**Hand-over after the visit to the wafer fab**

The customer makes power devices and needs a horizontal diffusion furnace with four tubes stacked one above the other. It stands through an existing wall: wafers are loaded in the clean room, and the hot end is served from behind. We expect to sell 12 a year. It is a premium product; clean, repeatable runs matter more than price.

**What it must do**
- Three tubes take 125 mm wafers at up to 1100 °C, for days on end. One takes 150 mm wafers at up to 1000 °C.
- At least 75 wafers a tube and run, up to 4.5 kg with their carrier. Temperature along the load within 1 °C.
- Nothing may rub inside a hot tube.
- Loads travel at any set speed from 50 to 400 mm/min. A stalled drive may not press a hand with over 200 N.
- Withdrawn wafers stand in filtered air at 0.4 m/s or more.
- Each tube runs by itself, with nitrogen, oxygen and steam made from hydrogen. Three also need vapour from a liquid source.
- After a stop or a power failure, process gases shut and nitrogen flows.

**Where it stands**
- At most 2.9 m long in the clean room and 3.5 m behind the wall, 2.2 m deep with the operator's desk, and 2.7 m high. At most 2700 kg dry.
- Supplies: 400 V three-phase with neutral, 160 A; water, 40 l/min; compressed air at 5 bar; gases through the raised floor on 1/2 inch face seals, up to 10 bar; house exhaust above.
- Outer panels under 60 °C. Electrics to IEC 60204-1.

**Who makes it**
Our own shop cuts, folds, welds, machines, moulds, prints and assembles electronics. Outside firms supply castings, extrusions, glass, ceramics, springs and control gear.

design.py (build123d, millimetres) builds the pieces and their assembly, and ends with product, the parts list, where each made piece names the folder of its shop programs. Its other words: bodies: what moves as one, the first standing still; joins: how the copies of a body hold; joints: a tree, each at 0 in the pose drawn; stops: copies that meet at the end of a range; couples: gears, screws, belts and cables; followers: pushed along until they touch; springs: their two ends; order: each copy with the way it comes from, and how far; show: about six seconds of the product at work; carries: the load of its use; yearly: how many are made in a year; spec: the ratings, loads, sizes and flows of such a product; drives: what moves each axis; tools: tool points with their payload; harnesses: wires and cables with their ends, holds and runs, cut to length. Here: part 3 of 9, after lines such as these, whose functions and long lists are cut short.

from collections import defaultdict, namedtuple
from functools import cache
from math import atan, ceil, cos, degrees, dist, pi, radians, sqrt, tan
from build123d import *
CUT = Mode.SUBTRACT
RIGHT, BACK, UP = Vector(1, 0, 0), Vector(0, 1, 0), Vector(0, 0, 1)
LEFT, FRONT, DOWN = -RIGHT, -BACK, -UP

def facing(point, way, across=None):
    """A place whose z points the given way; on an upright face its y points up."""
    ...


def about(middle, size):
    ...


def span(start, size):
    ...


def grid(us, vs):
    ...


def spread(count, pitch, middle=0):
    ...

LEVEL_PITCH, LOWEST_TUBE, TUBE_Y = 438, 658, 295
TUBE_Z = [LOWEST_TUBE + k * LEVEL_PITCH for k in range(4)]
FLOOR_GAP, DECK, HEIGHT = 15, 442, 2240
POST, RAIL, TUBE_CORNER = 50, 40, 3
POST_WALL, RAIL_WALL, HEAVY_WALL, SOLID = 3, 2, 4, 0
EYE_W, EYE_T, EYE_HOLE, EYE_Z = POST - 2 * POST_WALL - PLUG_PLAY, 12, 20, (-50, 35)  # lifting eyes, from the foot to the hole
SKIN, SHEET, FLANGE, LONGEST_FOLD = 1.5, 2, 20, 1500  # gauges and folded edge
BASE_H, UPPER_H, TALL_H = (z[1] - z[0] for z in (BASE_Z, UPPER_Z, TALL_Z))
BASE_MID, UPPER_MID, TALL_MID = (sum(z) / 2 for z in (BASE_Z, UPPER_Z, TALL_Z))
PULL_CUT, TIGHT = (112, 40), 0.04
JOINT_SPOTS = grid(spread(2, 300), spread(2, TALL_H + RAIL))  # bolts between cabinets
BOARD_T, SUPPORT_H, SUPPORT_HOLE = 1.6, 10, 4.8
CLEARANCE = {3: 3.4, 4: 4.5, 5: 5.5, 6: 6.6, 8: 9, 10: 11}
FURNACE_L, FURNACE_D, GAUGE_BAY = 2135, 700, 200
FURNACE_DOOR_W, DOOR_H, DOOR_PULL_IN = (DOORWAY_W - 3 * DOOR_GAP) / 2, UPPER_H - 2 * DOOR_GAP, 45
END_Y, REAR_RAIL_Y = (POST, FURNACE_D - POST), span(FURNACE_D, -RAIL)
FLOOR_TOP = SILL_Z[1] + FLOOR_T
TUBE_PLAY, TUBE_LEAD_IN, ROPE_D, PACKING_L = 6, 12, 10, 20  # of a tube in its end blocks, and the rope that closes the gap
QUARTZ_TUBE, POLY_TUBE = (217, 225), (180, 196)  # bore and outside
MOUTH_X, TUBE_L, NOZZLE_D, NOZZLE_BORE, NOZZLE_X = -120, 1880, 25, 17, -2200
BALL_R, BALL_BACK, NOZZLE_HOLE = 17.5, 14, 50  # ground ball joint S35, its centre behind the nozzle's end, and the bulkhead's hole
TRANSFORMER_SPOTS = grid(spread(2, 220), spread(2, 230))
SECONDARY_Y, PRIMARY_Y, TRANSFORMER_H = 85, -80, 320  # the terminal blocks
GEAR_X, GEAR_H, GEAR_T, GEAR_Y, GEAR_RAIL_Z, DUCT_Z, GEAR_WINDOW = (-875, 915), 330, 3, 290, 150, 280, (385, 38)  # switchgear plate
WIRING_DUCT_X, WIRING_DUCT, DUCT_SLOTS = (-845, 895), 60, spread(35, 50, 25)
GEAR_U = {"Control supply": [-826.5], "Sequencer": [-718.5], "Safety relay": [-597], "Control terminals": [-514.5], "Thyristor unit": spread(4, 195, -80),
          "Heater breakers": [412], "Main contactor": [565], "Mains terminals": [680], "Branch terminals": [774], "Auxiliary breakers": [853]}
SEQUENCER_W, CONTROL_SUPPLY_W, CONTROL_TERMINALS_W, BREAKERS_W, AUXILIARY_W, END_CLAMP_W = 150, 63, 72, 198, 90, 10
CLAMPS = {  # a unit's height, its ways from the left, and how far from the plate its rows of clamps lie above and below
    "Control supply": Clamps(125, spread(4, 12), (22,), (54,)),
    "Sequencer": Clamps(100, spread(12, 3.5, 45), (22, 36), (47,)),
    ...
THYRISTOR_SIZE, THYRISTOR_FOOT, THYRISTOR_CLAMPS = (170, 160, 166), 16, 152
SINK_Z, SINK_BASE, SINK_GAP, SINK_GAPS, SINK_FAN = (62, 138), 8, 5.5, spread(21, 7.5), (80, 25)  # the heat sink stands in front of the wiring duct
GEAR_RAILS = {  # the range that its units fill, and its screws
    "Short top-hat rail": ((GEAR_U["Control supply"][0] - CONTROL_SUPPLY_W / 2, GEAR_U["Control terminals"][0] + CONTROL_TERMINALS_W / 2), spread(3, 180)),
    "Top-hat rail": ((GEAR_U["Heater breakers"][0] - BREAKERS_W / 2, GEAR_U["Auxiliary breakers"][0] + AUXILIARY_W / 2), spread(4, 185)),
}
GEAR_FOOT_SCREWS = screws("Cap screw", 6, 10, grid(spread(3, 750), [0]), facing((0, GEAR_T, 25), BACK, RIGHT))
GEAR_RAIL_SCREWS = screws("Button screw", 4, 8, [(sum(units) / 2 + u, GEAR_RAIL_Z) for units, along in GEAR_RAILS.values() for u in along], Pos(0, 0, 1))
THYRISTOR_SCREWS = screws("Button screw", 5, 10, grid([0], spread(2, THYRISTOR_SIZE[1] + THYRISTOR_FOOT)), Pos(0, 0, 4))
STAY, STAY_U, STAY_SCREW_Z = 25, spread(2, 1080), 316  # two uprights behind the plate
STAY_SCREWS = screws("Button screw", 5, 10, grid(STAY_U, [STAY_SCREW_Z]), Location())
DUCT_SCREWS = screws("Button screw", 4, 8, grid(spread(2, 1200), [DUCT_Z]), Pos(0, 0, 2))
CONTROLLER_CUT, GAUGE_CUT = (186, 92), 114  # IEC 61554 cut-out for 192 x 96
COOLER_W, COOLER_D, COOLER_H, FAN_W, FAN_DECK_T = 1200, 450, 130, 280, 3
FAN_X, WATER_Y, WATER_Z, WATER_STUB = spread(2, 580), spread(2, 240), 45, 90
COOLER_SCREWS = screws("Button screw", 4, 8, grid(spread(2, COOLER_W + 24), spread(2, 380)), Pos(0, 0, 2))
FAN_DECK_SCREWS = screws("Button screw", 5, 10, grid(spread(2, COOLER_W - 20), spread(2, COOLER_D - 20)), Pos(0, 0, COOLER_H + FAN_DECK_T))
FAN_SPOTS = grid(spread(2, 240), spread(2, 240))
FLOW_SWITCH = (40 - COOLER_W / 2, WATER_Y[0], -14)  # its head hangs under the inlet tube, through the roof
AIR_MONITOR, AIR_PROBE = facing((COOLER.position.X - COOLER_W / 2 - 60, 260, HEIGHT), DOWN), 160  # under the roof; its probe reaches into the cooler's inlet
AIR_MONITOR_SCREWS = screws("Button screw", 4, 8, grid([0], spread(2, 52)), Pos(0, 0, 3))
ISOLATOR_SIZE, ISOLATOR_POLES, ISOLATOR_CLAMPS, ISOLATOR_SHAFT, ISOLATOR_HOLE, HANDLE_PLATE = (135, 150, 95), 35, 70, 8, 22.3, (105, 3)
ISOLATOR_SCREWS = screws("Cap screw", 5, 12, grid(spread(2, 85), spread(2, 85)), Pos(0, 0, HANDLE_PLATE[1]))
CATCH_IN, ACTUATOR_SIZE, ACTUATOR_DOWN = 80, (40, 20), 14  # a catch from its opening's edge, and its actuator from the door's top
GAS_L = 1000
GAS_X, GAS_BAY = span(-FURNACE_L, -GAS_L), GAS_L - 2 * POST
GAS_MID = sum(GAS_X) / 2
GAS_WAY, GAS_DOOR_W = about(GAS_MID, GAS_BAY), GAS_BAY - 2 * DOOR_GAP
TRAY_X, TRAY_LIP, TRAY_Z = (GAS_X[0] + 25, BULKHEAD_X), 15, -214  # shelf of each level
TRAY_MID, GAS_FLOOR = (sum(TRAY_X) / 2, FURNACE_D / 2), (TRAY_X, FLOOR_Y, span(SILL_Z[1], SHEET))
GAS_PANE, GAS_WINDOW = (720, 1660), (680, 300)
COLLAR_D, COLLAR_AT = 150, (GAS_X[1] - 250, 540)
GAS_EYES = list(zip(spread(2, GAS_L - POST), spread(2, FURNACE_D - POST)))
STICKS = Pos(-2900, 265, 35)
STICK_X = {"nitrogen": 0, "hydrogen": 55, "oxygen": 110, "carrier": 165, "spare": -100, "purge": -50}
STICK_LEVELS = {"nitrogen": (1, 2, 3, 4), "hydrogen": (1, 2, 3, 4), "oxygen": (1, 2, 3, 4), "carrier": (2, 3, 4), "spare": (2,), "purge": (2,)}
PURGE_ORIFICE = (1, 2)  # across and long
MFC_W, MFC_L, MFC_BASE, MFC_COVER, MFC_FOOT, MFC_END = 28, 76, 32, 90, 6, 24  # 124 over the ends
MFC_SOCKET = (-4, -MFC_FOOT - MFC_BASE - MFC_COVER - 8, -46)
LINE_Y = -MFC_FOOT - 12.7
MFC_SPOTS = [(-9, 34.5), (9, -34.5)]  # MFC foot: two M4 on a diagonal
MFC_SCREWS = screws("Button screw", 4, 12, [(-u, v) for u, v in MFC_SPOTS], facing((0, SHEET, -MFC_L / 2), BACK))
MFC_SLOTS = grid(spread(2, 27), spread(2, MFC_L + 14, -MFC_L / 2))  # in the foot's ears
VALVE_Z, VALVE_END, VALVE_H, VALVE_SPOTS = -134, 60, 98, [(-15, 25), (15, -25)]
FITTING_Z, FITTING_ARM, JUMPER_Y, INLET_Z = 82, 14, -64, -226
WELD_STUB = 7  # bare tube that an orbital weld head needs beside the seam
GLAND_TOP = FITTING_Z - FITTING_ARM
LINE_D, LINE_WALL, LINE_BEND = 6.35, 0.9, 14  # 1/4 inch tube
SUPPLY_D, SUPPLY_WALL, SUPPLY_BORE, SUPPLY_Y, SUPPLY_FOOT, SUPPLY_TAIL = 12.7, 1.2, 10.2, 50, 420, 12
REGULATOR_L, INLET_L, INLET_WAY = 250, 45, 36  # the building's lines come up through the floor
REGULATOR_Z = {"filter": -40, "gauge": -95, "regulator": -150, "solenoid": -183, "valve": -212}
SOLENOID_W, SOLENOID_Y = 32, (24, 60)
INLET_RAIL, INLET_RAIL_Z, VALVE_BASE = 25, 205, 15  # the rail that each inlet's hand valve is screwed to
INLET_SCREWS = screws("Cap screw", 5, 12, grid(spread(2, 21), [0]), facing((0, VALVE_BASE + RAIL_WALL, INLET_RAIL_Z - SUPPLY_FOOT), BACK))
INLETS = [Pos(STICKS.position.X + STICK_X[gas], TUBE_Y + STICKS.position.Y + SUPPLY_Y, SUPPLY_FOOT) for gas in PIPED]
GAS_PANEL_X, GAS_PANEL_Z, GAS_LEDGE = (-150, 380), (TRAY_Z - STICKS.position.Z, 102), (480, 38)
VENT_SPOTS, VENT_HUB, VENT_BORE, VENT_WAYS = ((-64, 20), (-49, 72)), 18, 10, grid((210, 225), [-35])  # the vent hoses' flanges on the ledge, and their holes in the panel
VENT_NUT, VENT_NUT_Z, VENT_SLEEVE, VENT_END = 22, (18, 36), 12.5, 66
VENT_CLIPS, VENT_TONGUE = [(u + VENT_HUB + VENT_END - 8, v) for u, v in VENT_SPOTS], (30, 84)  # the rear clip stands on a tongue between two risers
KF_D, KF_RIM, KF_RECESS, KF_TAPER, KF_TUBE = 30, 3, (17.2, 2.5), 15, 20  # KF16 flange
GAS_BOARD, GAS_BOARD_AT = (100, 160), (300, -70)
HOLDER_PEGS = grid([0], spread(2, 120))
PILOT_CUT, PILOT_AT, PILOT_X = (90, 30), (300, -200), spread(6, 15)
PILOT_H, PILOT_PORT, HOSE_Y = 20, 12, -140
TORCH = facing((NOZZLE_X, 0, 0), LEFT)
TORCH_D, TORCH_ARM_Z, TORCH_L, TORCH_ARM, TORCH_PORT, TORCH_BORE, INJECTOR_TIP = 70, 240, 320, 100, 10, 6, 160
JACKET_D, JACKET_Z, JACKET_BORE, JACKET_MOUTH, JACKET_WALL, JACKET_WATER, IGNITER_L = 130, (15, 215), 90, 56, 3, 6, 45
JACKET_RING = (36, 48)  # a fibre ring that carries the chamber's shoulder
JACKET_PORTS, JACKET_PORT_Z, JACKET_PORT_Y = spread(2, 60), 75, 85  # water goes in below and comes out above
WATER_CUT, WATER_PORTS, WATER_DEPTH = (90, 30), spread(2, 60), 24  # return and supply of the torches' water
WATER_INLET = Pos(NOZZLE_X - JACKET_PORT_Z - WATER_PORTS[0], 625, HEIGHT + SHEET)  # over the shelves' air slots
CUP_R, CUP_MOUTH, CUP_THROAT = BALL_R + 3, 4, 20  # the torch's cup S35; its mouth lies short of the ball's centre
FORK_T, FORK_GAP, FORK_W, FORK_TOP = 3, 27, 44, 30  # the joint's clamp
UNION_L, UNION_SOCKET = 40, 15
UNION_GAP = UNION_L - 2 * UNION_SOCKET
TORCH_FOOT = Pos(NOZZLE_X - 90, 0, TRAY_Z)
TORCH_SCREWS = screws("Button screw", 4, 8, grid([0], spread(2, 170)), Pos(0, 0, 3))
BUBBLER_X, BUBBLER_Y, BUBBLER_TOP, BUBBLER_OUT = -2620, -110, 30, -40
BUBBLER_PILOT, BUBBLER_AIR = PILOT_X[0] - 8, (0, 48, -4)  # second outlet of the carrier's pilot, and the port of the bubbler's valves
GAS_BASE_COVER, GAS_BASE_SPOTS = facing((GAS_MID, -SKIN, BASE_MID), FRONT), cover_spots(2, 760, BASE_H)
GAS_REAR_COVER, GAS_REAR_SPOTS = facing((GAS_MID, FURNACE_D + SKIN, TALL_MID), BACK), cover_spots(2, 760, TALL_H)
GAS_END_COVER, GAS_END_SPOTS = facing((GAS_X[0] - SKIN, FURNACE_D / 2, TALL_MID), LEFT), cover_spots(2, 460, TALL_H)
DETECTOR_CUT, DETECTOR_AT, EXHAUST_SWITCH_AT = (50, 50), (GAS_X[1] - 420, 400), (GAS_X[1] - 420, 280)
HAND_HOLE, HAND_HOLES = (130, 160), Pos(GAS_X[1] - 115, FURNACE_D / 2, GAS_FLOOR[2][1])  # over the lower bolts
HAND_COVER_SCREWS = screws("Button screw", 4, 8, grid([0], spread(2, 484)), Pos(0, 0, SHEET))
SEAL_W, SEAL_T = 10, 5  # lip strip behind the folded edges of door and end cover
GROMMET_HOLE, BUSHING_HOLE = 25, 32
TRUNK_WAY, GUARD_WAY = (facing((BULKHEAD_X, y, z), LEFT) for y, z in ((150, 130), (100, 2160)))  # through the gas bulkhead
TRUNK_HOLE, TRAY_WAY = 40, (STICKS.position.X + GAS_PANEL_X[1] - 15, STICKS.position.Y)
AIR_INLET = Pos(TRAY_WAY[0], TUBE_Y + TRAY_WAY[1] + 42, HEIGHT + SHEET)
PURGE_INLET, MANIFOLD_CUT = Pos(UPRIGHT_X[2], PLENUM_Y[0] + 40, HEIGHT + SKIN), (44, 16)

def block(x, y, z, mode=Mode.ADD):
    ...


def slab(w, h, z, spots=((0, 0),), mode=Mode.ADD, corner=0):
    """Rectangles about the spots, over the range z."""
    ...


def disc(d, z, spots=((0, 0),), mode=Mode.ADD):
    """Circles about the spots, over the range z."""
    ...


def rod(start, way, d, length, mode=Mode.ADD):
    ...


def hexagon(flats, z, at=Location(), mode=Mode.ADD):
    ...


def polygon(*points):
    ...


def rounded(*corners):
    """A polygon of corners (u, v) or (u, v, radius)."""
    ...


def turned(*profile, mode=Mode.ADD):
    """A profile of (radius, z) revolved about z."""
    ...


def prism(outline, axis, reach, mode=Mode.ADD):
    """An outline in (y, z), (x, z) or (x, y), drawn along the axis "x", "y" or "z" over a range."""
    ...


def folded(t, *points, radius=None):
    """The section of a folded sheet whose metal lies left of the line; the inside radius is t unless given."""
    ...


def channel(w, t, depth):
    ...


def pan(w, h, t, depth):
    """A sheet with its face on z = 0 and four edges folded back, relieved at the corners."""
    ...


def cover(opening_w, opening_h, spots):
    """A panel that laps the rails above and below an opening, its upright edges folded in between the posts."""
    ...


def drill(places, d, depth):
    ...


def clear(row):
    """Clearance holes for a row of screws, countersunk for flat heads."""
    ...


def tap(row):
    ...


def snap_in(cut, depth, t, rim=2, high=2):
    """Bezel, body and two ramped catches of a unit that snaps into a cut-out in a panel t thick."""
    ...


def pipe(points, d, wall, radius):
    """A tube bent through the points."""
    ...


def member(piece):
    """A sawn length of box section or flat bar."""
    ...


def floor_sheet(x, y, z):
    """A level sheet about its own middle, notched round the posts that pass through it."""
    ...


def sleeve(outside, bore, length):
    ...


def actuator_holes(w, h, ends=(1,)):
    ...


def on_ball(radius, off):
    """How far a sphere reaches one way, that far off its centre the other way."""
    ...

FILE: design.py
def tube_profiles(tube):
    """Outside and inside: open and ground at the mouth, drawn down to a nozzle at the gas end."""
    inner, outer, end, nozzle, bore = tube[0] / 2, tube[1] / 2, MOUTH_X - NOZZLE_X, NOZZLE_D / 2, NOZZLE_BORE / 2
    lag = (outer - inner) * tan(radians(22.5))
    return ([(outer, 0), (outer, TUBE_L, 50), (nozzle, TUBE_L + outer - nozzle), (nozzle, end - BALL_BACK)],
            [(inner, 0), (inner, TUBE_L - lag, 50 - outer + inner), (bore, TUBE_L - lag + inner - bore), (bore, end - BALL_BACK)])


def process_tube(tube):
    (outside, inside), end = tube_profiles(tube), MOUTH_X - NOZZLE_X
    with BuildPart() as part:
        revolve(Plane.XZ * rounded(*outside, *inside[::-1]), Axis.Z)
        with Locations((0, 0, end - BALL_BACK)):
            Sphere(BALL_R)  # ball joint S35
        disc(NOZZLE_BORE, span(end, -2 * BALL_R), mode=CUT)
        disc(2 * BALL_R, span(end, BALL_R), mode=CUT)
    return part.part


@cache
def make_quartz_tube():
    return process_tube(QUARTZ_TUBE)


@cache
def make_polysilicon_tube():
    return process_tube(POLY_TUBE)


@cache
def make_thermocouple():
    with BuildPart() as part:
        turned((0, -78), (3, -78), (3, 0), (7, 0), (7, 12), (0, 12))
        slab(26, 26, (12, 36), corner=3)
    return part.part


# ---- Pieces: power and cooling

@cache
def make_transformer():
    with BuildPart() as part:
        slab(50, 260, (0, 5), grid(spread(2, 220), [0]))
        slab(280, 130, (5, TRANSFORMER_H))
        slab(130, 200, (75, 250), grid(spread(2, 140), [0]), corner=30)
        slab(240, 40, span(TRANSFORMER_H, -50), [(0, SECONDARY_Y)])
        slab(100, 30, span(TRANSFORMER_H, -50), [(0, PRIMARY_Y)])
        disc(CLEARANCE[8], (0, 5), TRANSFORMER_SPOTS, CUT)
        slab(40, 6, span(TRANSFORMER_H, 30))  # lifting lug
        rod((0, -3, TRANSFORMER_H + 15), BACK, 18, 6, CUT)
    return part.part


@cache
def make_switchgear_plate():
    with BuildPart() as part:
        prism(folded(GEAR_T, (0, 45), (0, -GEAR_T), (GEAR_H, -GEAR_T), (GEAR_H, FLANGE)), "x", GEAR_X)
        slab(120, 48, (-GEAR_T, 0), [GEAR_WINDOW], CUT, corner=15)  # way to the transformers
        clear(GEAR_FOOT_SCREWS)
        clear(STAY_SCREWS)
        tap(GEAR_RAIL_SCREWS)
        drill([Pos(u, GEAR_RAIL_Z) * at for u in GEAR_U["Thyristor unit"] for at in THYRISTOR_SCREWS.places], THYRISTOR_SCREWS.d, THYRISTOR_SCREWS.length)
        tap(DUCT_SCREWS)
    return part.part


@cache
def make_gear_stay():
    """Stands between floor and deck, and holds the top of the switchgear plate."""
    with BuildPart() as part:
        slab(STAY, STAY, (0, DECK - FLOOR_TOP), corner=TUBE_CORNER)
        slab(STAY - 2 * RAIL_WALL, STAY - 2 * RAIL_WALL, (0, DECK), mode=CUT, corner=TUBE_CORNER - RAIL_WALL)
        rod((0, 0, STAY_SCREW_Z), FRONT, STAY_SCREWS.d, STAY, CUT)  # M5
    return part.part


def top_hat_rail(piece):
    (start, end), along = GEAR_RAILS[piece]
    length = ceil(end - start) + 2 * END_CLAMP_W + 3
    with BuildPart() as part:
        slab(length, 27, (0, 7.5))
        slab(length, 35, (6.5, 7.5))
        slab(length, 25, (1, 7.5), mode=CUT)
        disc(CLEARANCE[4], (0, 1), grid(along, [0]), CUT)
    return part.part


@cache
def make_top_hat_rail():
    return top_hat_rail("Top-hat rail")


@cache
def make_short_top_hat_rail():
    return top_hat_rail("Short top-hat rail")


@cache
def make_wiring_duct():
    with BuildPart() as part:
        block(WIRING_DUCT_X, about(0, WIRING_DUCT), (0, WIRING_DUCT))
        block(WIRING_DUCT_X, about(0, WIRING_DUCT - 4), (2, WIRING_DUCT), CUT)
        slab(20, WIRING_DUCT, (12, WIRING_DUCT), grid(DUCT_SLOTS, [0]), CUT)
        disc(CLEARANCE[4], (0, 2), [(at.position.X, 0) for at in DUCT_SCREWS.places], CUT)
    return part.part


def rail_case(w, h, depth):
    """A stepped case that snaps on the 35 mm top-hat rail."""
    slab(w, h, (7.5, 0.7 * depth))
    slab(w, 0.55 * h, (7.5, depth))
    for side in (1, -1):
        prism(polygon(*[(side * y, z) for y, z in ((17.55, 8), (17.55, 6.5), (16.9, 6.5), (18, 3), (21, 3), (21, 8))]), "x", about(0, w))


def rail_unit(w, h, depth, poles):
    """With a row of screw terminals above and below."""
    rail_case(w, h, depth)
    slab(6, 6, span(0.7 * depth, -6), grid(spread(poles, w / poles), spread(2, 0.78 * h)), CUT)


def clamp_unit(piece, w, depth):
    """With the mouth of each of its clamps; every clamp takes one conductor."""
    h, ways, above, below = CLAMPS[piece]
    mouth = 0.7 * (ways[1] - ways[0])
    rail_case(w, h, depth)
    with Locations(*[(u, v, z) for v, rows in ((h / 2, above), (-h / 2, below)) for u, z in grid(ways, rows)]):
        Box(mouth, 1, mouth, mode=CUT)


@cache
def make_end_clamp():
    """Its two jaws are screwed against the rail's flanges."""
    half = [(17.5, 7.5), (17.5, 6.5), (16.9, 6.5), (18, 3), (25, 3), (25, 22), (12, 35)]
    with BuildPart() as part:
        prism(polygon(*half, *[(-v, z) for v, z in half[::-1]]), "x", about(0, END_CLAMP_W))
        disc(6, (18, 35), grid([0], spread(2, 31)), CUT)
    return part.part


@cache
def make_heater_breakers():
    with BuildPart() as part:
        rail_unit(BREAKERS_W, 85, 75, 11)
        slab(30, 8, (75, 84), grid(spread(4, 36, -27), [6]))
    return part.part


@cache
def make_main_contactor():
    with BuildPart() as part:
        rail_unit(90, 150, 135, 3)
    return part.part


@cache
def make_thyristor_unit():
    """Two fans blow 100 m3/h up through the heat sink, clear of the wiring duct: 0.12 K/W, 42 K at 350 W. Each zone has its fuse on the front."""
    (w, h, depth), (fan, fan_t), middle = THYRISTOR_SIZE, SINK_FAN, sum(SINK_Z) / 2
    with BuildPart() as part:
        slab(w, h + 2 * THYRISTOR_FOOT, (0, 4))
        slab(w, h, (0, depth))
        slab(36, 50, span(depth, 25), grid(spread(3, w / 3), [-10]), corner=3)
        slab(SINK_GAP, h, (SINK_Z[0] + 2, SINK_Z[1] - SINK_BASE), grid(SINK_GAPS, [0]), CUT)
        slab(8, 8, span(depth, -6), grid(spread(6, 18), [0.39 * h]), CUT)
        for u in spread(2, fan + 2):
            block(about(u, fan), span(-h / 2, -fan_t), about(middle, fan))
            rod((u, -h / 2, middle), FRONT, fan - 4, fan_t, CUT)
            rod((u, -h / 2, middle), FRONT, 32, fan_t)  # the blades are left out
            slab(1.5, 2, about(middle, fan), grid(spread(9, 8, u), [1 - h / 2 - fan_t]))  # finger guard
        clear(THYRISTOR_SCREWS)
    return part.part


@cache
def make_control_supply():
    with BuildPart() as part:
        clamp_unit("Control supply", CONTROL_SUPPLY_W, 120)
    return part.part


@cache
def make_safety_relay():
    with BuildPart() as part:
        clamp_unit("Safety relay", 90, 120)
    return part.part


@cache
def make_sequencer():
    with BuildPart() as part:
        clamp_unit("Sequencer", SEQUENCER_W, 85)
    return part.part


@cache
def make_mains_terminals():
    with BuildPart() as part:
        clamp_unit("Mains terminals", 120, 90)
    return part.part


@cache
def make_control_terminals():
    """Shares out the 24 V: a fused plus and a return for each consumer."""
    with BuildPart() as part:
        clamp_unit("Control terminals", CONTROL_TERMINALS_W, 115)
    return part.part


@cache
def make_branch_terminals():
    """Shares out the 230 V: the front row comes from the breakers, the middle one feeds the torches, the rear one control supply, monitor and fans."""
    with BuildPart() as part:
        clamp_unit("Branch terminals", 62, 115)
    return part.part


@cache
def make_auxiliary_breakers():
    with BuildPart() as part:
        clamp_unit("Auxiliary breakers", AUXILIARY_W, 75)
        slab(12, 10, (75, 83), grid(spread(4, 18, -9), [0]))
    return part.part


@cache
def make_temperature_controller():
    with BuildPart() as part:
        snap_in(CONTROLLER_CUT, 95, SKIN, high=10)
        slab(52, 46, (9, 10), grid(spread(3, 58), [16]), CUT)
        slab(14, 10, (10, 11.5), grid(spread(8, 21), [-28]))
    return part.part


@cache
def make_main_isolator():
    """Behind its panel, with shrouded clamps for 70 mm2: line above, load below."""
    w, h, depth = ISOLATOR_SIZE
    with BuildPart() as part:
        slab(w, h, span(-SKIN, -depth), corner=4)
        slab(ISOLATOR_SHAFT, ISOLATOR_SHAFT, (-SKIN, 16))
        slab(20, 1, about(-ISOLATOR_CLAMPS, 20), grid(spread(3, ISOLATOR_POLES), about(0, h)), CUT)
        disc(12, span(-SKIN - depth, 8), grid(spread(3, ISOLATOR_POLES), spread(2, h - 36)), CUT)
        tap(ISOLATOR_SCREWS)
    return part.part


@cache
def make_isolator_handle():
    side, t = HANDLE_PLATE
    with BuildPart() as part:
        slab(side, side, (0, t), corner=6)
        disc(84, (t, 20))
        slab(18, 96, (20, 46), corner=6)
        rod((-9, -34, 33), RIGHT, 9, 18, CUT)  # for a padlock
        slab(ISOLATOR_SHAFT + 0.2, ISOLATOR_SHAFT + 0.2, (0, 18), mode=CUT)
        clear(ISOLATOR_SCREWS)
    return part.part


@cache
def make_air_monitor():
    """Drops the safety relay if the air into the cooler falls under 0.8 m/s, about half its speed, or passes 70 C."""
    with BuildPart() as part:
        slab(40, 66, (0, 3), corner=4)
        slab(40, 36, (0, 30))
        rod((0, 0, 18), RIGHT, 10, AIR_PROBE)
        clear(AIR_MONITOR_SCREWS)
    return part.part


@cache
def make_cooler():
    with BuildPart() as part:
        slab(COOLER_W + 48, COOLER_D, (0, 2))
        slab(COOLER_W, COOLER_D, (0, COOLER_H))
        slab(COOLER_W - 40, COOLER_D - 40, (0, COOLER_H), mode=CUT)
        slab(2, COOLER_D - 40, (10, 80), grid(spread(28, 40), [0]))  # every tenth fin
        stubs = [(-COOLER_W / 2 - WATER_STUB, y, WATER_Z) for y in WATER_Y]
        for end in stubs:
            rod(end, RIGHT, 25.4, COOLER_W + WATER_STUB)  # weld end 25.4
        block(span(COOLER_W / 2, -36), about(0, 280), about(WATER_Z, 36))  # return header
        rod(FLOW_SWITCH, UP, 16, WATER_Z - FLOW_SWITCH[2])
        with Locations(FLOW_SWITCH):
            Box(24, 24, 24)
        for end in stubs:
            rod(end, RIGHT, 22, COOLER_W + WATER_STUB - 20, CUT)
        block(span(COOLER_W / 2 - 4, -28), about(0, 270), about(WATER_Z, 28), CUT)
        clear(COOLER_SCREWS)
        tap(FAN_DECK_SCREWS)
    return part.part


@cache
def make_fan_deck():
    with BuildPart() as part:
        slab(COOLER_W, COOLER_D, (0, FAN_DECK_T), corner=3)
        disc(FAN_W - 24, (0, FAN_DECK_T), grid(FAN_X, [0]), CUT)
        disc(5, (0, FAN_DECK_T), [(x + u, v) for x in FAN_X for u, v in FAN_SPOTS], CUT)  # M5
        disc(CLEARANCE[5], (0, FAN_DECK_T), [(at.position.X, at.position.Y) for at in FAN_DECK_SCREWS.places], CUT)
    return part.part


@cache
def make_fan_case():
    with BuildPart() as part:
        slab(FAN_W, FAN_W, (0, 4), corner=15)
        disc(FAN_W - 16, (0, 80))
        disc(FAN_W - 24, (0, 80), mode=CUT)
        for y in spread(23, 11):
            slab(2 * sqrt((FAN_W / 2 - 10) ** 2 - y * y), 2, (77, 80), [(0, y)])
        disc(90, (60, 80))
        disc(12, (15, 60))
        disc(CLEARANCE[5], (0, 4), FAN_SPOTS, CUT)
    return part.part


@cache
def make_fan_rotor():
    with BuildPart() as part:
        disc(92, (10, 59.9))
        with Locations(*[Rot(0, 0, 72 * k) * Pos(80, 0, 35) * Rot(30, 0, 0) for k in range(5)]):
            Box(84, 52, 2)
        disc(12.1, (14.9, 60), mode=CUT)
    return part.part


# ---- Pieces: gas cabinet

@cache
def make_gas_rail():
    return member("Gas rail")


@cache
def make_gas_header():
    return member("Gas header")


@cache
def make_gas_end_rail():
    return member("Gas end rail")


@cache
def make_gas_joint_rail():
    return member("Gas joint rail")


@cache
def make_inlet_rail():
    return member("Inlet rail")


def supply_spots(middle):
    return [(at.position.X - middle[0], at.position.Y - middle[1]) for at in INLETS]

@cache
def make_gas_bulkhead():
    with BuildPart() as part:
        slab(END_Y[1] - END_Y[0], TALL_H, (-SHEET, 0))
        disc(NOZZLE_HOLE, (-SHEET, 0), [(FURNACE_D / 2 - TUBE_Y, z - TALL_MID) for z in TUBE_Z], CUT)
        for way, d in ((TRUNK_WAY, TRUNK_HOLE), (GUARD_WAY, GROMMET_HOLE)):
            disc(d, (-SHEET, 0), [(FURNACE_D / 2 - way.position.Y, way.position.Z - TALL_MID)], CUT)
    return part.part


@cache
def make_gas_shelf():
    """Face down; air is drawn up through the slots behind the gas panel."""
    with BuildPart() as part:
        pan(TRAY_X[1] - TRAY_X[0], END_Y[1] - END_Y[0], SHEET, TRAY_LIP)
        disc(SUPPLY_D + 0.4, (-SHEET, 0), [(u, -v) for u, v in supply_spots(TRAY_MID)], CUT)
        slab(150, 40, (-SHEET, 0), grid(spread(3, 170, 190), [-260]), CUT, corner=10)
        slab(50, 56, (-SHEET, 0), [(TRAY_WAY[0] - TRAY_MID[0], TRAY_MID[1] - TUBE_Y - TRAY_WAY[1] + 7)], CUT, corner=10)  # way for cables and hoses
        disc(TORCH_SCREWS.d, (-SHEET, 0), [(p.X - TRAY_MID[0], TRAY_MID[1] - TUBE_Y - p.Y) for p in ((TORCH_FOOT * at).position for at in TORCH_SCREWS.places)], CUT)
    return part.part


@cache
def make_gas_floor():
    with BuildPart() as part:
        floor_sheet(*GAS_FLOOR)
        disc(INLET_WAY, (0, SHEET), supply_spots(TRAY_MID), CUT)
        slab(*HAND_HOLE, (0, SHEET), [(HAND_HOLES.position.X - TRAY_MID[0], v) for v, _ in JOINT_SPOTS[::2]], CUT, corner=15)
        disc(HAND_COVER_SCREWS.d, (0, SHEET), [(HAND_HOLES.position.X - TRAY_MID[0], at.position.Y) for at in HAND_COVER_SCREWS.places], CUT)  # M4
    return part.part


@cache
def make_hand_hole_cover():
    with BuildPart() as part:
        slab(HAND_HOLE[0] + 30, 504, (0, SHEET), corner=10)
        clear(HAND_COVER_SCREWS)
    return part.part


@cache
def make_gas_roof():
    with BuildPart() as part:
        slab(GAS_L - 20, FURNACE_D - 20, (0, SHEET))
        slab(POST, EYE_T + 8, (0, SHEET), GAS_EYES, CUT)
        disc(COLLAR_D - 8, (0, SHEET), [(COLLAR_AT[0] - GAS_MID, COLLAR_AT[1] - FURNACE_D / 2)], CUT)
        slab(*DETECTOR_CUT, (0, SHEET), [(x - GAS_MID, y - FURNACE_D / 2) for x, y in (DETECTOR_AT, EXHAUST_SWITCH_AT)], CUT)
        slab(*MANIFOLD_CUT, (0, SHEET), [(AIR_INLET.position.X - GAS_MID, AIR_INLET.position.Y - FURNACE_D / 2)], CUT)
        slab(*WATER_CUT, (0, SHEET), [(WATER_INLET.position.X - GAS_MID, WATER_INLET.position.Y - FURNACE_D / 2)], CUT)
    return part.part


@cache
def make_exhaust_collar():
    return sleeve(COLLAR_D, COLLAR_D - 2 * SHEET, 100)


@cache
def make_hydrogen_detector():
    with BuildPart() as part:
        snap_in(DETECTOR_CUT, 20, SHEET, rim=15, high=50)
        disc(30, (-45, -20))
    return part.part


@cache
def make_exhaust_switch():
    """Compares the cabinet with the room: about 440 m3/h of exhaust keep it 30 Pa lower, and under 20 Pa the safety relay drops."""
    with BuildPart() as part:
        snap_in(DETECTOR_CUT, 20, SHEET, rim=15, high=8)
        disc(78, (8, 50))
        disc(6, (-32, -20))
        disc(3, (-32, -20), mode=CUT)
    return part.part


@cache
def make_gas_base_cover():
    with BuildPart() as part:
        cover(GAS_BAY, BASE_H, GAS_BASE_SPOTS)
        slab(150, 6, (-SKIN, 0), grid(spread(4, 180), spread(4, 18, -110)), CUT)
    return part.part


@cache
def make_gas_rear_cover():
    with BuildPart() as part:
        cover(GAS_BAY, TALL_H, GAS_REAR_SPOTS)
    return part.part


@cache
def make_gas_end_cover():
    """Screwed on, as a door here would swing out past the room's limit."""
    with BuildPart() as part:
        cover(END_Y[1] - END_Y[0], TALL_H, GAS_END_SPOTS)
    return part.part


@cache
def make_gas_door():
    with BuildPart() as part:
        pan(GAS_DOOR_W, DOOR_H, SKIN, FLANGE)
        actuator_holes(GAS_DOOR_W, DOOR_H)
        slab(*PULL_CUT[::-1], (-SKIN, 0), [(GAS_DOOR_W / 2 - DOOR_PULL_IN, 0)], CUT)
        slab(*GAS_WINDOW, (-SKIN, 0), grid([0], spread(4, LEVEL_PITCH)), CUT, corner=20)
    return part.part


@cache
def make_gas_door_pane():
    """Glass, as hydrogen burns behind it; it stands off the door on glazing tape."""
    (w, h), tape = GAS_PANE, 2
    with BuildPart() as part:
        slab(w, h, (-tape - 5, 0))
        slab(*GAS_WINDOW, (-tape, 0), grid([0], spread(4, LEVEL_PITCH)), CUT)  # the tape is drawn as one with the pane
    return part.part


def door_seal(w, h):
    """Runs round the opening from one side of the interlock to the other; the cabinet's suction holds the door on its lip."""
    depth = span(-FLANGE, -SEAL_T)
    with BuildPart() as part:
        slab(w, h, depth)  # the room that foot and lip fill
        slab(w - 2 * SEAL_W, h - 2 * SEAL_W, depth, mode=CUT)
        slab(71, 2 * SEAL_W, depth, [(w / 2 - CATCH_IN, h / 2)], CUT)
    return part.part


@cache
def make_gas_door_seal():
    return door_seal(GAS_BAY, UPPER_H)


@cache
def make_end_cover_seal():
    """One lies behind each upright edge of the end cover."""
    with BuildPart() as part:
        slab(SEAL_W, TALL_H, span(-FLANGE, -SEAL_T))  # the room that foot and lip fill
    return part.part


# ---- Pieces: gas sticks and lines

@cache
def make_gas_panel():
    """Carries the sticks; the cabinet's exhaust sweeps the fittings through its holes. Its top is folded back as a ledge."""
    (left, right), (foot, top), (ledge_l, ledge_d) = GAS_PANEL_X, GAS_PANEL_Z, GAS_LEDGE
    groups = spread(7, 52.5, 55)
    with BuildPart() as part:
        prism(Pos((left + right) / 2, 0) * channel(right - left, SHEET, 30), "y", (foot, top - 3 * SHEET))
        prism(folded(SHEET, (top, -ledge_d), (top, 0), (0, 0)), "x", span(left + 3 * SHEET, ledge_l))
        block(about(VENT_CLIPS[1][0], VENT_TONGUE[0]), span(top, -SHEET), (-VENT_TONGUE[1], -ledge_d))
        for u, v in VENT_CLIPS:
            rod((u, top, -v), FRONT, SUPPORT_HOLE, SHEET, CUT)
        disc(14, (-SHEET, 0), grid([u for middle in groups for u in spread(2, 17, middle)], (51, 71)), CUT)
        disc(12, (-SHEET, 0), grid(spread(2, 15, STICK_X["purge"]), [-5]), CUT)
        disc(6, (-SHEET, 0), [(middle - 14, 38) for middle in groups[2:]] + [(groups[0] + 14, 84), *VENT_WAYS], CUT)
        disc(10, (-SHEET, 0), grid(STICK_X.values(), [INLET_Z]), CUT)
        disc(CLEARANCE[4], (-SHEET, 0), [(x + u, v - MFC_L / 2) for gas, x in STICK_X.items() if gas != "purge" for u, v in MFC_SPOTS], CUT)
        disc(4, (-SHEET, 0), [(x + u, VALVE_Z + v) for x in STICK_X.values() for u, v in VALVE_SPOTS], CUT)  # M4
        disc(4, (-SHEET, 0), [(x + u, v) for gas, x in STICK_X.items() if gas != "purge" for u, v in MFC_SLOTS[:1]], CUT)  # M4
        disc(SUPPORT_HOLE, (-SHEET, 0), [(GAS_BOARD_AT[0] + u, GAS_BOARD_AT[1] + v) for u, v in HOLDER_PEGS], CUT)
        slab(*PILOT_CUT, (-SHEET, 0), [PILOT_AT], CUT)
    return part.part


def male_end(at):
    """Face seal 1/4 male, from its hexagon at z = 0 to its bead."""
    hexagon(15.9, (0, MFC_END - 15.7), at)
    with Locations(at):
        disc(14.29, (0, MFC_END - 4.8))
        disc(12.2, (0, MFC_END - 0.4))
        disc(8.65, (0, MFC_END))
        disc(7.05, (MFC_END - 0.4, MFC_END), mode=CUT)


def female_end(at):
    """Face seal 1/4 female with its gland and gasket, about the male's bead at z = 0."""
    hexagon(19.05, (-12.7, 4), at)
    with Locations(at):
        disc(18.6, (4, 7.9))
        for angle in (-30, 150):
            way = RIGHT.rotate(Axis.Z, angle)
            rod(way * 8.3, way, 2.4, 2, CUT)  # leak-test ports, drawn blind
        disc(14.29, (-12.7, 0.4), mode=CUT)
        disc(8.65, (0, 0.4))  # the gasket is drawn as one with the bead
        disc(7.05, (0, 0.4), mode=CUT)


@cache
def make_flow_controller_base():
    with BuildPart() as part:
        block(about(0, MFC_W + 6), (0, -MFC_FOOT), about(-MFC_L / 2, MFC_L + 28))
        block(about(0, MFC_W), span(-MFC_FOOT, -MFC_BASE), (-MFC_L, 0))
        male_end(Pos(0, LINE_Y, 0))
        male_end(facing((0, LINE_Y, -MFC_L), DOWN))
        rod((0, LINE_Y, MFC_END), DOWN, 4.6, MFC_L + 2 * MFC_END, CUT)
        tap(MFC_SCREWS)
        with BuildSketch(Plane.XZ) as slots:
            with Locations(*MFC_SLOTS):
                SlotOverall(9, CLEARANCE[4], rotation=90)
        extrude(slots.sketch, MFC_FOOT, dir=FRONT, mode=CUT)
    return part.part


@cache
def make_flow_controller_cover():
    tip = -MFC_FOOT - MFC_BASE - MFC_COVER
    with BuildPart() as part:
        block(about(0, MFC_W), span(tip, MFC_COVER), (-MFC_L, 0))
        fillet(part.edges().filter_by(Axis.Y), 1.5)
        block(about(MFC_SOCKET[0], 10), (tip, MFC_SOCKET[1]), about(MFC_SOCKET[2], 40))  # card-edge socket, 20 ways
        side = span(MFC_SOCKET[0] - 5, 0.8)
        block(side, span(MFC_SOCKET[1], 3), about(MFC_SOCKET[2], 26), CUT)  # window on the ribbon's end
        for z in spread(10, 2.54, MFC_SOCKET[2]):
            block(side, span(tip - 1, -2.5), about(z, 1), CUT)  # probe slots
        block((3, MFC_W / 2 - 1.5), span(tip, 1), (1.5 - MFC_L, -1.5), CUT)  # the chassis shows beside the cover's flap
        rod((-8, tip, -8), FRONT, 6, 2)
        block(about(-8, 6), span(tip - 1, -1), about(-8, 1), CUT)
    return part.part


def same_outside(unit):
    """Another rating in the same case."""
    with BuildPart() as part:
        add(unit)
    return part.part


@cache
def make_torch_gas_controller_base():
    return same_outside(make_flow_controller_base())


@cache
def make_torch_gas_controller_cover():
    return same_outside(make_flow_controller_cover())


@cache
def make_carrier_controller_base():
    return same_outside(make_flow_controller_base())


@cache
def make_carrier_controller_cover():
    return same_outside(make_flow_controller_cover())


@cache
def make_gas_valve():
    bead, bonnet = -MFC_L - MFC_END, facing((0, 0, VALVE_Z), FRONT)
    with BuildPart() as part:
        block(about(0, 40), (0, -3), about(VALVE_Z, 62))
        block(about(0, 26), (0, -32), about(VALVE_Z, 27))
        hexagon(24, (32, 44), bonnet)
        with Locations(bonnet):
            disc(20, (44, 60))
            for z in ((60, VALVE_H - 4.5), (VALVE_H - 4, VALVE_H - 2)):  # the actuator's can and its cap
                disc(36, z)
            disc(35, (60, VALVE_H - 2))
            rod(LEFT.rotate(Axis.Z, -30) * 10 + UP * 38, LEFT.rotate(Axis.Z, -30), 1.5, 4, CUT)  # the bonnet nut's leak-test port
            disc(33, (60, VALVE_H))
            disc(4, span(VALVE_H, -6), mode=CUT)  # pilot air
            disc(3, span(VALVE_H, -3), grid([0], spread(2, 22)), CUT)  # for a pin spanner
            disc(CLEARANCE[4], (0, 3), VALVE_SPOTS, CUT)
        rod((0, LINE_Y, bead), DOWN, LINE_D, bead - VALVE_Z + VALVE_END)
        female_end(facing((0, LINE_Y, bead), DOWN))
        hexagon(19.05, (-48, -30), Pos(0, LINE_Y, VALVE_Z))  # inlet nut, made up on its gland
        rod((0, LINE_Y, bead), DOWN, 4.6, bead - VALVE_Z + VALVE_END, CUT)
    return part.part


@cache
def make_nitrogen_valve():
    """Its spring opens it: without pilot air or power, nitrogen purges the torch and the tube."""
    with BuildPart() as part:
        add(make_gas_valve())
    return part.part


@cache
def make_outlet_gland():
    with BuildPart() as part:
        disc(LINE_D, (0, GLAND_TOP - MFC_END))
        disc(8.9, (0, 16))
        female_end(Location())
        disc(4.6, (0, GLAND_TOP), mode=CUT)
    return part.part


@cache
def make_check_valve():
    """Keeps the two gases that share a line out of each other's flow controller."""
    with BuildPart() as part:
        add(make_outlet_gland())
        hexagon(15.9, span(GLAND_TOP - MFC_END - WELD_STUB, -15))
        disc(4.6, (0, GLAND_TOP), mode=CUT)
    return part.part


@cache
def make_blanking_cap():
    with BuildPart() as part:
        female_end(Location())
    return part.part


@cache
def make_male_connector():
    """Its orifice is choked at 2 bar, and sets the purge to 21 l/min."""
    orifice, length = PURGE_ORIFICE
    with BuildPart() as part:
        male_end(Location())
        disc(4.6, (length, MFC_END), mode=CUT)
        disc(orifice, (0, length), mode=CUT)
    return part.part


@cache
def make_inlet_gland():
    """Face seal 1/2 female, for the building's supply; its bead lies at INLET_L."""
    with BuildPart() as part:
        hexagon(27, span(INLET_L + 14.2, -22.4))
        disc(22.23, span(INLET_L - 0.4, 15), mode=CUT)
        disc(SUPPLY_D, (0, INLET_L))
        disc(15.3, (19, INLET_L))
        disc(13.7, span(INLET_L, -0.4), mode=CUT)
        disc(SUPPLY_BORE, (0, INLET_L), mode=CUT)
    return part.part


@cache
def make_gas_regulator():
    """From the inlet up: shut-off valve, regulator, gauge and filter, welded in line between two weld ends 12.7."""
    valve, regulator, gauge = (facing((0, 0, REGULATOR_Z[name]), FRONT) for name in ("valve", "regulator", "gauge"))
    (low, high), stub = about(REGULATOR_Z["filter"], 56), SUPPLY_D / 2
    with BuildPart() as part:
        turned((0, -REGULATOR_L), (stub, -REGULATOR_L), (stub, low), (16, low + 6), (16, high - 6), (stub, high), (stub, 0), (0, 0))
        with Locations(valve):
            slab(32, 36, (-VALVE_BASE, 16))
            disc(18, (16, 40))
            disc(36, (40, 52))
            slab(10, 50, (46, 62))
        hexagon(27, (16, 30), valve)
        with Locations(regulator):
            disc(44, (-18, 22))
            disc(30, (22, 70))
            disc(42, (70, 92))
            with Locations((0, 0, 81)):
                with PolarLocations(23, 8):
                    Cylinder(5, 22, mode=CUT)
        hexagon(38, (22, 34), regulator)
        with Locations(gauge):
            slab(20, 20, (-10, 10))
            disc(42, (34, 58))
            disc(37, (55, 58), mode=CUT)
            slab(1, 18, (55, 56), [(0, 5)])
            with Locations((0, 0, 55)):
                with PolarLocations(16, 7, -45, 270, endpoint=True):
                    Box(3, 0.6, 0.6, mode=CUT)
        hexagon(16, (10, 34), gauge)
        disc(SUPPLY_BORE, (-REGULATOR_L, 0), mode=CUT)
        tap(INLET_SCREWS)
    return part.part


@cache
def make_hydrogen_regulator():
    """With a solenoid valve behind the hand valve, which is open only while the safety relay feeds it."""
    z = REGULATOR_Z["solenoid"]
    with BuildPart() as part:
        add(make_gas_regulator())
        slab(28, 28, about(z, 20))
        rod((0, 10, z), BACK, 16, SOLENOID_Y[1] - 4)
        block(about(0, SOLENOID_W), SOLENOID_Y, about(z, SOLENOID_W))
        disc(SUPPLY_BORE, about(z, 20), mode=CUT)
    return part.part


def weld_fitting(*ways):
    with BuildPart() as part:
        Box(*[2 * (FITTING_ARM - WELD_STUB)] * 3)
        chamfer(part.edges(), 1.5)
        for d, mode in ((LINE_D, Mode.ADD), (4.6, CUT)):
            for way in ways:
                rod(way * -2.5, way, d, FITTING_ARM + 2.5, mode)
    return part.part


@cache
def make_weld_elbow():
    return weld_fitting(DOWN, FRONT)


@cache
def make_weld_tee():
    return weld_fitting(DOWN, UP, FRONT)


def gas_line(*points):
    with BuildPart() as part:
        pipe(points, LINE_D, LINE_WALL, LINE_BEND)
    return part.part


def from_sticks(*point):
    """A point of the level, seen from the sticks' datum."""
    return tuple(Vector(point) - STICKS.position)


def line_ways():
    """The corners of each bent line, about the sticks' datum."""
    purge, hydrogen, oxygen, carrier = (STICK_X[gas] for gas in ("purge", "hydrogen", "oxygen", "carrier"))
    front, top, off = LINE_Y - FITTING_ARM, FITTING_Z + FITTING_ARM, GAS_PANEL_X[1] - 60
    ways = {"Inlet line": [(0, LINE_Y, VALVE_Z - VALVE_END), (0, LINE_Y, INLET_Z), (0, SUPPLY_Y - 4, INLET_Z)],
            "Nitrogen line": [(u, y, FITTING_Z) for u, y in ((0, front), (0, JUMPER_Y), (oxygen, JUMPER_Y), (oxygen, front))],
            "Purge line": [(u, LINE_Y, z) for u, z in ((purge, -MFC_L), (purge, 135), (0, 135), (0, top))]}
    (x, y, z), run = from_sticks(NOZZLE_X - TORCH_ARM_Z, 0, TORCH_ARM + UNION_GAP), 140
    ways["Oxygen line"] = [(oxygen, LINE_Y, top), (oxygen, LINE_Y, run), (off, LINE_Y, run), (off, JUMPER_Y, run), (x, JUMPER_Y, run), (x, y, run), (x, y, z)]
    (x, y, z), run = from_sticks(NOZZLE_X - TORCH_L - UNION_GAP, 0, 0), 152
    ways["Hydrogen line"] = [(hydrogen, LINE_Y, GLAND_TOP), (hydrogen, LINE_Y, run), (off, LINE_Y, run), (off, y, run), (off, y, z), (x, y, z)]
    (x, y, z), run = from_sticks(BUBBLER_X - 20, BUBBLER_Y, BUBBLER_TOP - UNION_SOCKET), 120
    ways["Carrier line"] = [(carrier, LINE_Y, GLAND_TOP), (carrier, LINE_Y, run), (carrier, y, run), (x, y, run), (x, y, z)]
    return ways


@cache
def make_inlet_line():
    return gas_line(*line_ways()["Inlet line"])


@cache
def make_nitrogen_line():
    return gas_line(*line_ways()["Nitrogen line"])


@cache
def make_purge_line():
    return gas_line(*line_ways()["Purge line"])


@cache
def make_oxygen_line():
    return gas_line(*line_ways()["Oxygen line"])


@cache
def make_hydrogen_line():
    return gas_line(*line_ways()["Hydrogen line"])


@cache
def make_carrier_line():
    return gas_line(*line_ways()["Carrier line"])


@cache
def make_vapour_hose():
    x, u, run = NOZZLE_X - TORCH_ARM_Z, BUBBLER_X + 20, -200
    return gas_line((u, BUBBLER_Y + BUBBLER_OUT + UNION_SOCKET, 0), (u, run, 0), (x, run, 0), (x, -TORCH_ARM - UNION_GAP, 0))


def inlet_height(n):
    return TUBE_Z[n - 1] + STICKS.position.Z + INLET_Z


def riser_taps(gas):
    return [inlet_height(n) - SUPPLY_FOOT for n in STICK_LEVELS[gas]]


def supply_riser(gas):
    """Rises from its regulator, with a hole for each level's inlet line."""
    heights = riser_taps(gas)
    with BuildPart() as part:
        disc(SUPPLY_D, (0, heights[-1] + SUPPLY_TAIL))
        disc(SUPPLY_D - 2 * SUPPLY_WALL, (0, heights[-1] + SUPPLY_TAIL), mode=CUT)
        for z in heights:
            rod((0, 0, z), FRONT, LINE_D + 0.05, SUPPLY_D, CUT)
    return part.part


@cache
def make_supply_riser():
    return supply_riser("nitrogen")


@cache
def make_carrier_riser():
    return supply_riser("carrier")


@cache
def make_single_riser():
    return supply_riser("purge")


def riser_plug_profile():
    r = SUPPLY_D / 2
    spigot = r - SUPPLY_WALL - 0.1
    return [(spigot - 0.5, 3), (spigot, 2.5), (spigot, 0), (r, 0), (r, -2)]


@cache
def make_riser_plug():
    profile = riser_plug_profile()
    with BuildPart() as part:
        turned((0, profile[0][1]), *profile, (0, profile[-1][1]))
    return part.part


def vent_flange_profile():
    """From the hub's end to the sealing face."""
    hub, rim = KF_TUBE / 2, KF_D / 2
    return [(hub - 0.5, VENT_HUB), (hub, VENT_HUB - 0.5), (hub, KF_RIM + (rim - hub) * tan(radians(KF_TAPER))), (rim, KF_RIM), (rim, 0)]


@cache
def make_vent_flange():
    with BuildPart() as part:
        turned((VENT_BORE / 2, VENT_HUB), *vent_flange_profile(), (VENT_BORE / 2, 0))
        disc(KF_RECESS[0], (0, KF_RECESS[1]), mode=CUT)
    return part.part


@cache
def make_vent_union():
    """Weld end, body, swivel nut, and the hose's tail with its crimped sleeve."""
    with BuildPart() as part:
        disc(16, (0, VENT_NUT_Z[1]))
        hexagon(19, (2, 13))
        hexagon(VENT_NUT, VENT_NUT_Z)
        hexagon(16, span(VENT_NUT_Z[1] + 4, 10))
        disc(VENT_SLEEVE, (0, VENT_END))
        disc(6, (0, VENT_END), mode=CUT)
    return part.part


def push_rivet():
    """Snaps into a hole in a sheet that lies under z = 0."""
    r = SUPPORT_HOLE / 2
    turned((0, -SHEET - 3), (1, -SHEET - 3), (r + 0.4, -SHEET), (r - 0.05, -SHEET), (r - 0.05, 0), (0, 0))


@cache
def make_hose_clip():
    """Its jaws grip the sleeve of the parked vent hose."""
    axis, w = KF_D / 2, 12
    with BuildPart() as part:
        slab(w, 18, (0, 2))
        slab(w, 6, (0, axis))
        rod((-w / 2, 0, axis), RIGHT, VENT_SLEEVE + 3, w)
        rod((-w / 2, 0, axis), RIGHT, VENT_SLEEVE - TIGHT, w, CUT)
        slab(w, VENT_SLEEVE - 2, span(axis, VENT_SLEEVE), mode=CUT)
        push_rivet()
    return part.part


@cache
def make_gas_board():
    with BuildPart() as part:
        slab(*GAS_BOARD, (0, BOARD_T))
    return part.part


def snap_track(board, pegs):
    """Grips a board by its two edges along y."""
    edge, top = board[0] / 2, SUPPORT_H + BOARD_T
    half = [(edge + 2, 0), (edge + 2, top + 3), (edge + 0.5, top + 3), (edge - 0.6, top), (edge, top), (edge, SUPPORT_H), (edge - 1.5, SUPPORT_H), (edge, SUPPORT_H - 3), (edge, 2)]
    with BuildPart() as peg:
        push_rivet()
    with BuildPart() as part:
        prism(polygon(*half, *[(-u, z) for u, z in half[::-1]]), "y", about(0, board[1] + 4))
        slab(30, 2, (0, top), grid([0], spread(2, board[1] + 2)))  # end stops
        with Locations(*pegs):
            add(peg.part)
    return part.part


@cache
def make_board_holder():
    return snap_track(GAS_BOARD, HOLDER_PEGS)


@cache
def make_pilot_manifold():
    with BuildPart() as part:
        snap_in(PILOT_CUT, 12, SHEET, rim=5, high=PILOT_H)
        slab(12, 22, span(PILOT_H, 28), grid(PILOT_X, [-8]))
        disc(4, span(PILOT_H, -6), grid([BUBBLER_PILOT, *PILOT_X], [PILOT_PORT]), CUT)
    return part.part


# ---- Pieces: torches and bubblers

def torch_profiles():
    """Outside and inside, from the ground cup to the injector."""
    r, neck, throat, port = TORCH_D / 2, NOZZLE_D / 2, CUP_THROAT / 2, TORCH_PORT / 2
    back = TORCH_ARM_Z + 15
    return ([(neck, -BALL_BACK), (neck, 8), (r, 35), (r, back), (port, back + 30), (port, TORCH_L)],
            [(throat, -BALL_BACK), (throat, 9), (r - 2.5, 36), (r - 2.5, back - 1), (port, back + 26.5), (port, INJECTOR_TIP), (TORCH_BORE / 2, INJECTOR_TIP), (TORCH_BORE / 2, TORCH_L)])


@cache
def make_torch_chamber():
    """Hydrogen enters by the injector on the axis and burns in the oxygen from the upper arm; the front arm takes vapour."""
    with BuildPart() as part:
        for profile, cup, d, mode in zip(torch_profiles(), (CUP_R, BALL_R), (TORCH_PORT, TORCH_BORE), (Mode.ADD, CUT)):
            turned((0, profile[0][1]), *profile, (0, TORCH_L), mode=mode)
            with Locations((0, 0, -BALL_BACK)):
                Sphere(cup, mode=mode)  # ball joint S35
            for way in (RIGHT, BACK):
                rod(Vector(0, 0, TORCH_ARM_Z) + way * TORCH_ARM, -way, d, TORCH_ARM - 20, mode)
        disc(TORCH_D, span(CUP_MOUTH - BALL_BACK, -2 * CUP_R), mode=CUT)
    return part.part


@cache
def make_ball_joint_clamp():
    """About the ball's centre. Its two sprung forks, padded with silica cloth, draw cup and ball together and let them swivel."""
    behind, ahead = -on_ball(BALL_R, FORK_GAP / 2) + 1.5, on_ball(CUP_R, FORK_GAP / 2) - 1.5
    with BuildPart() as part:
        for z in (span(behind, -FORK_T), span(ahead, FORK_T)):
            slab(FORK_W, FORK_TOP + 12, z, [(0, FORK_TOP / 2 - 6)], corner=6)
        block(about(0, 20), span(FORK_TOP, -5), (behind, ahead))
        for z in (span(behind, -FORK_T), span(ahead, FORK_T)):
            slab(20, 36, z, [(0, FORK_TOP + 12)], corner=5)  # finger grips
        disc(5, (behind, ahead + 8), [(0, FORK_TOP + 12)])
        disc(14, span(ahead + 6, 5), [(0, FORK_TOP + 12)])  # lock screw
        for radius, z in ((BALL_R, span(behind, -FORK_T)), (CUP_R, span(ahead, FORK_T))):
            with BuildPart(mode=CUT):
                Sphere(radius, rotation=(90, 0, 0), arc_size2=0, align=(Align.CENTER, Align.CENTER, Align.MAX))
                rod((0, 0, 0), FRONT, 2 * radius, FORK_TOP)
                slab(FORK_W, 2 * FORK_TOP, z, mode=Mode.INTERSECT)
        disc(FORK_GAP, about(0, 2 * FORK_W), mode=CUT)
        block(about(0, FORK_GAP), (-FORK_TOP, 0), about(0, 2 * FORK_W), CUT)
    return part.part


@cache
def make_nozzle_sleeve():
    return sleeve(NOZZLE_HOLE + 2 * SHEET, NOZZLE_HOLE, PACKING_L)


@cache
def make_nozzle_seal():
    """Packed round a tube's nozzle, it closes the bulkhead and lets the tube grow."""
    return sleeve(NOZZLE_HOLE, NOZZLE_D, PACKING_L)  # the room that its two turns fill


@cache
def make_torch_heater():
    """A water jacket stands round the flame and shields both ends. The ignition heater lies behind the injector's tip; the chamber rests in its soft lining and on a ring, and slides as the tube grows.
    The slotted foot and the sliding column set it to the tube's axis."""
    axis, (front, back), gallery = TORCH_FOOT.inverse() * TORCH, JACKET_Z, JACKET_D - 2 * JACKET_WALL
    ports = [(axis.position.X - JACKET_PORT_Z, JACKET_PORT_Y, z - TRAY_Z) for z in JACKET_PORTS]
    with BuildPart() as part:
        slab(80, 200, (0, 3), corner=5)
        slab(50, 70, (3, 110))
        slab(44, 64, (110, -TRAY_Z))
        rod((0, -35, 90), FRONT, 8, 8)
        rod((0, -43, 90), FRONT, 26, 12)  # clamps the column
        block((-70, -25), about(0, 64), (40, 110))  # flame safeguard and temperature limiter
        for port in ports:
            rod(port, FRONT, 16, 35)
        with Locations(axis):
            disc(JACKET_D, JACKET_Z)
        with Locations(axis * Pos(0, 0, front + JACKET_WALL)):
            add(sleeve(gallery, gallery - 2 * JACKET_WATER, back - front - 2 * JACKET_WALL), mode=CUT)
        for port in ports:
            rod(port, FRONT, 7, 35, CUT)
        rod((0, 0, -TRAY_Z), FRONT, 24, 90)  # flame sensor
        with Locations(axis):
            disc(JACKET_MOUTH, JACKET_Z, mode=CUT)
            disc(TORCH_D, (front + 2 * JACKET_WALL, back), mode=CUT)
            for z in ((front + 2 * JACKET_WALL, JACKET_RING[0]), (JACKET_RING[1], INJECTOR_TIP)):
                disc(JACKET_BORE, z, mode=CUT)
            disc(TORCH_D + 6, (INJECTOR_TIP + IGNITER_L, back), mode=CUT)
        slab(CLEARANCE[4], CLEARANCE[4] + 10, (0, 3), [(at.position.X, at.position.Y) for at in TORCH_SCREWS.places], CUT, corner=2.2)
    return part.part


@cache
def make_water_manifold():
    """4 l/min pass the four jackets in turn; under 3 l/min its switch drops the safety relay."""
    ports = grid(WATER_PORTS, [0])
    with BuildPart() as part:
        snap_in(WATER_CUT, WATER_DEPTH, SHEET, rim=5, high=30)
        disc(SUPPLY_D, (30, 60), ports)  # weld end 12.7
        disc(SUPPLY_BORE, (30, 60), ports, CUT)
        disc(7, (-WATER_DEPTH, 30), ports, CUT)
    return part.part


@cache
def make_torch_union():
    with BuildPart() as part:
        disc(15, (0, UNION_L))
        hexagon(20, (0, 14))
        hexagon(17, (UNION_L - 14, UNION_L))
        disc(TORCH_PORT - TIGHT, (0, UNION_SOCKET), mode=CUT)
        disc(LINE_D - TIGHT, (UNION_L - UNION_SOCKET, UNION_L), mode=CUT)
        disc(4.6, (0, UNION_L), mode=CUT)
    return part.part


@cache
def make_torch_check_valve():
    """Keeps oxygen and steam out of the hydrogen line and the vapour hose."""
    with BuildPart() as part:
        add(make_torch_union())
        with Locations((0, 0, UNION_SOCKET)):
            add(sleeve(22, 12, UNION_GAP))  # the poppet inside is left out
    return part.part
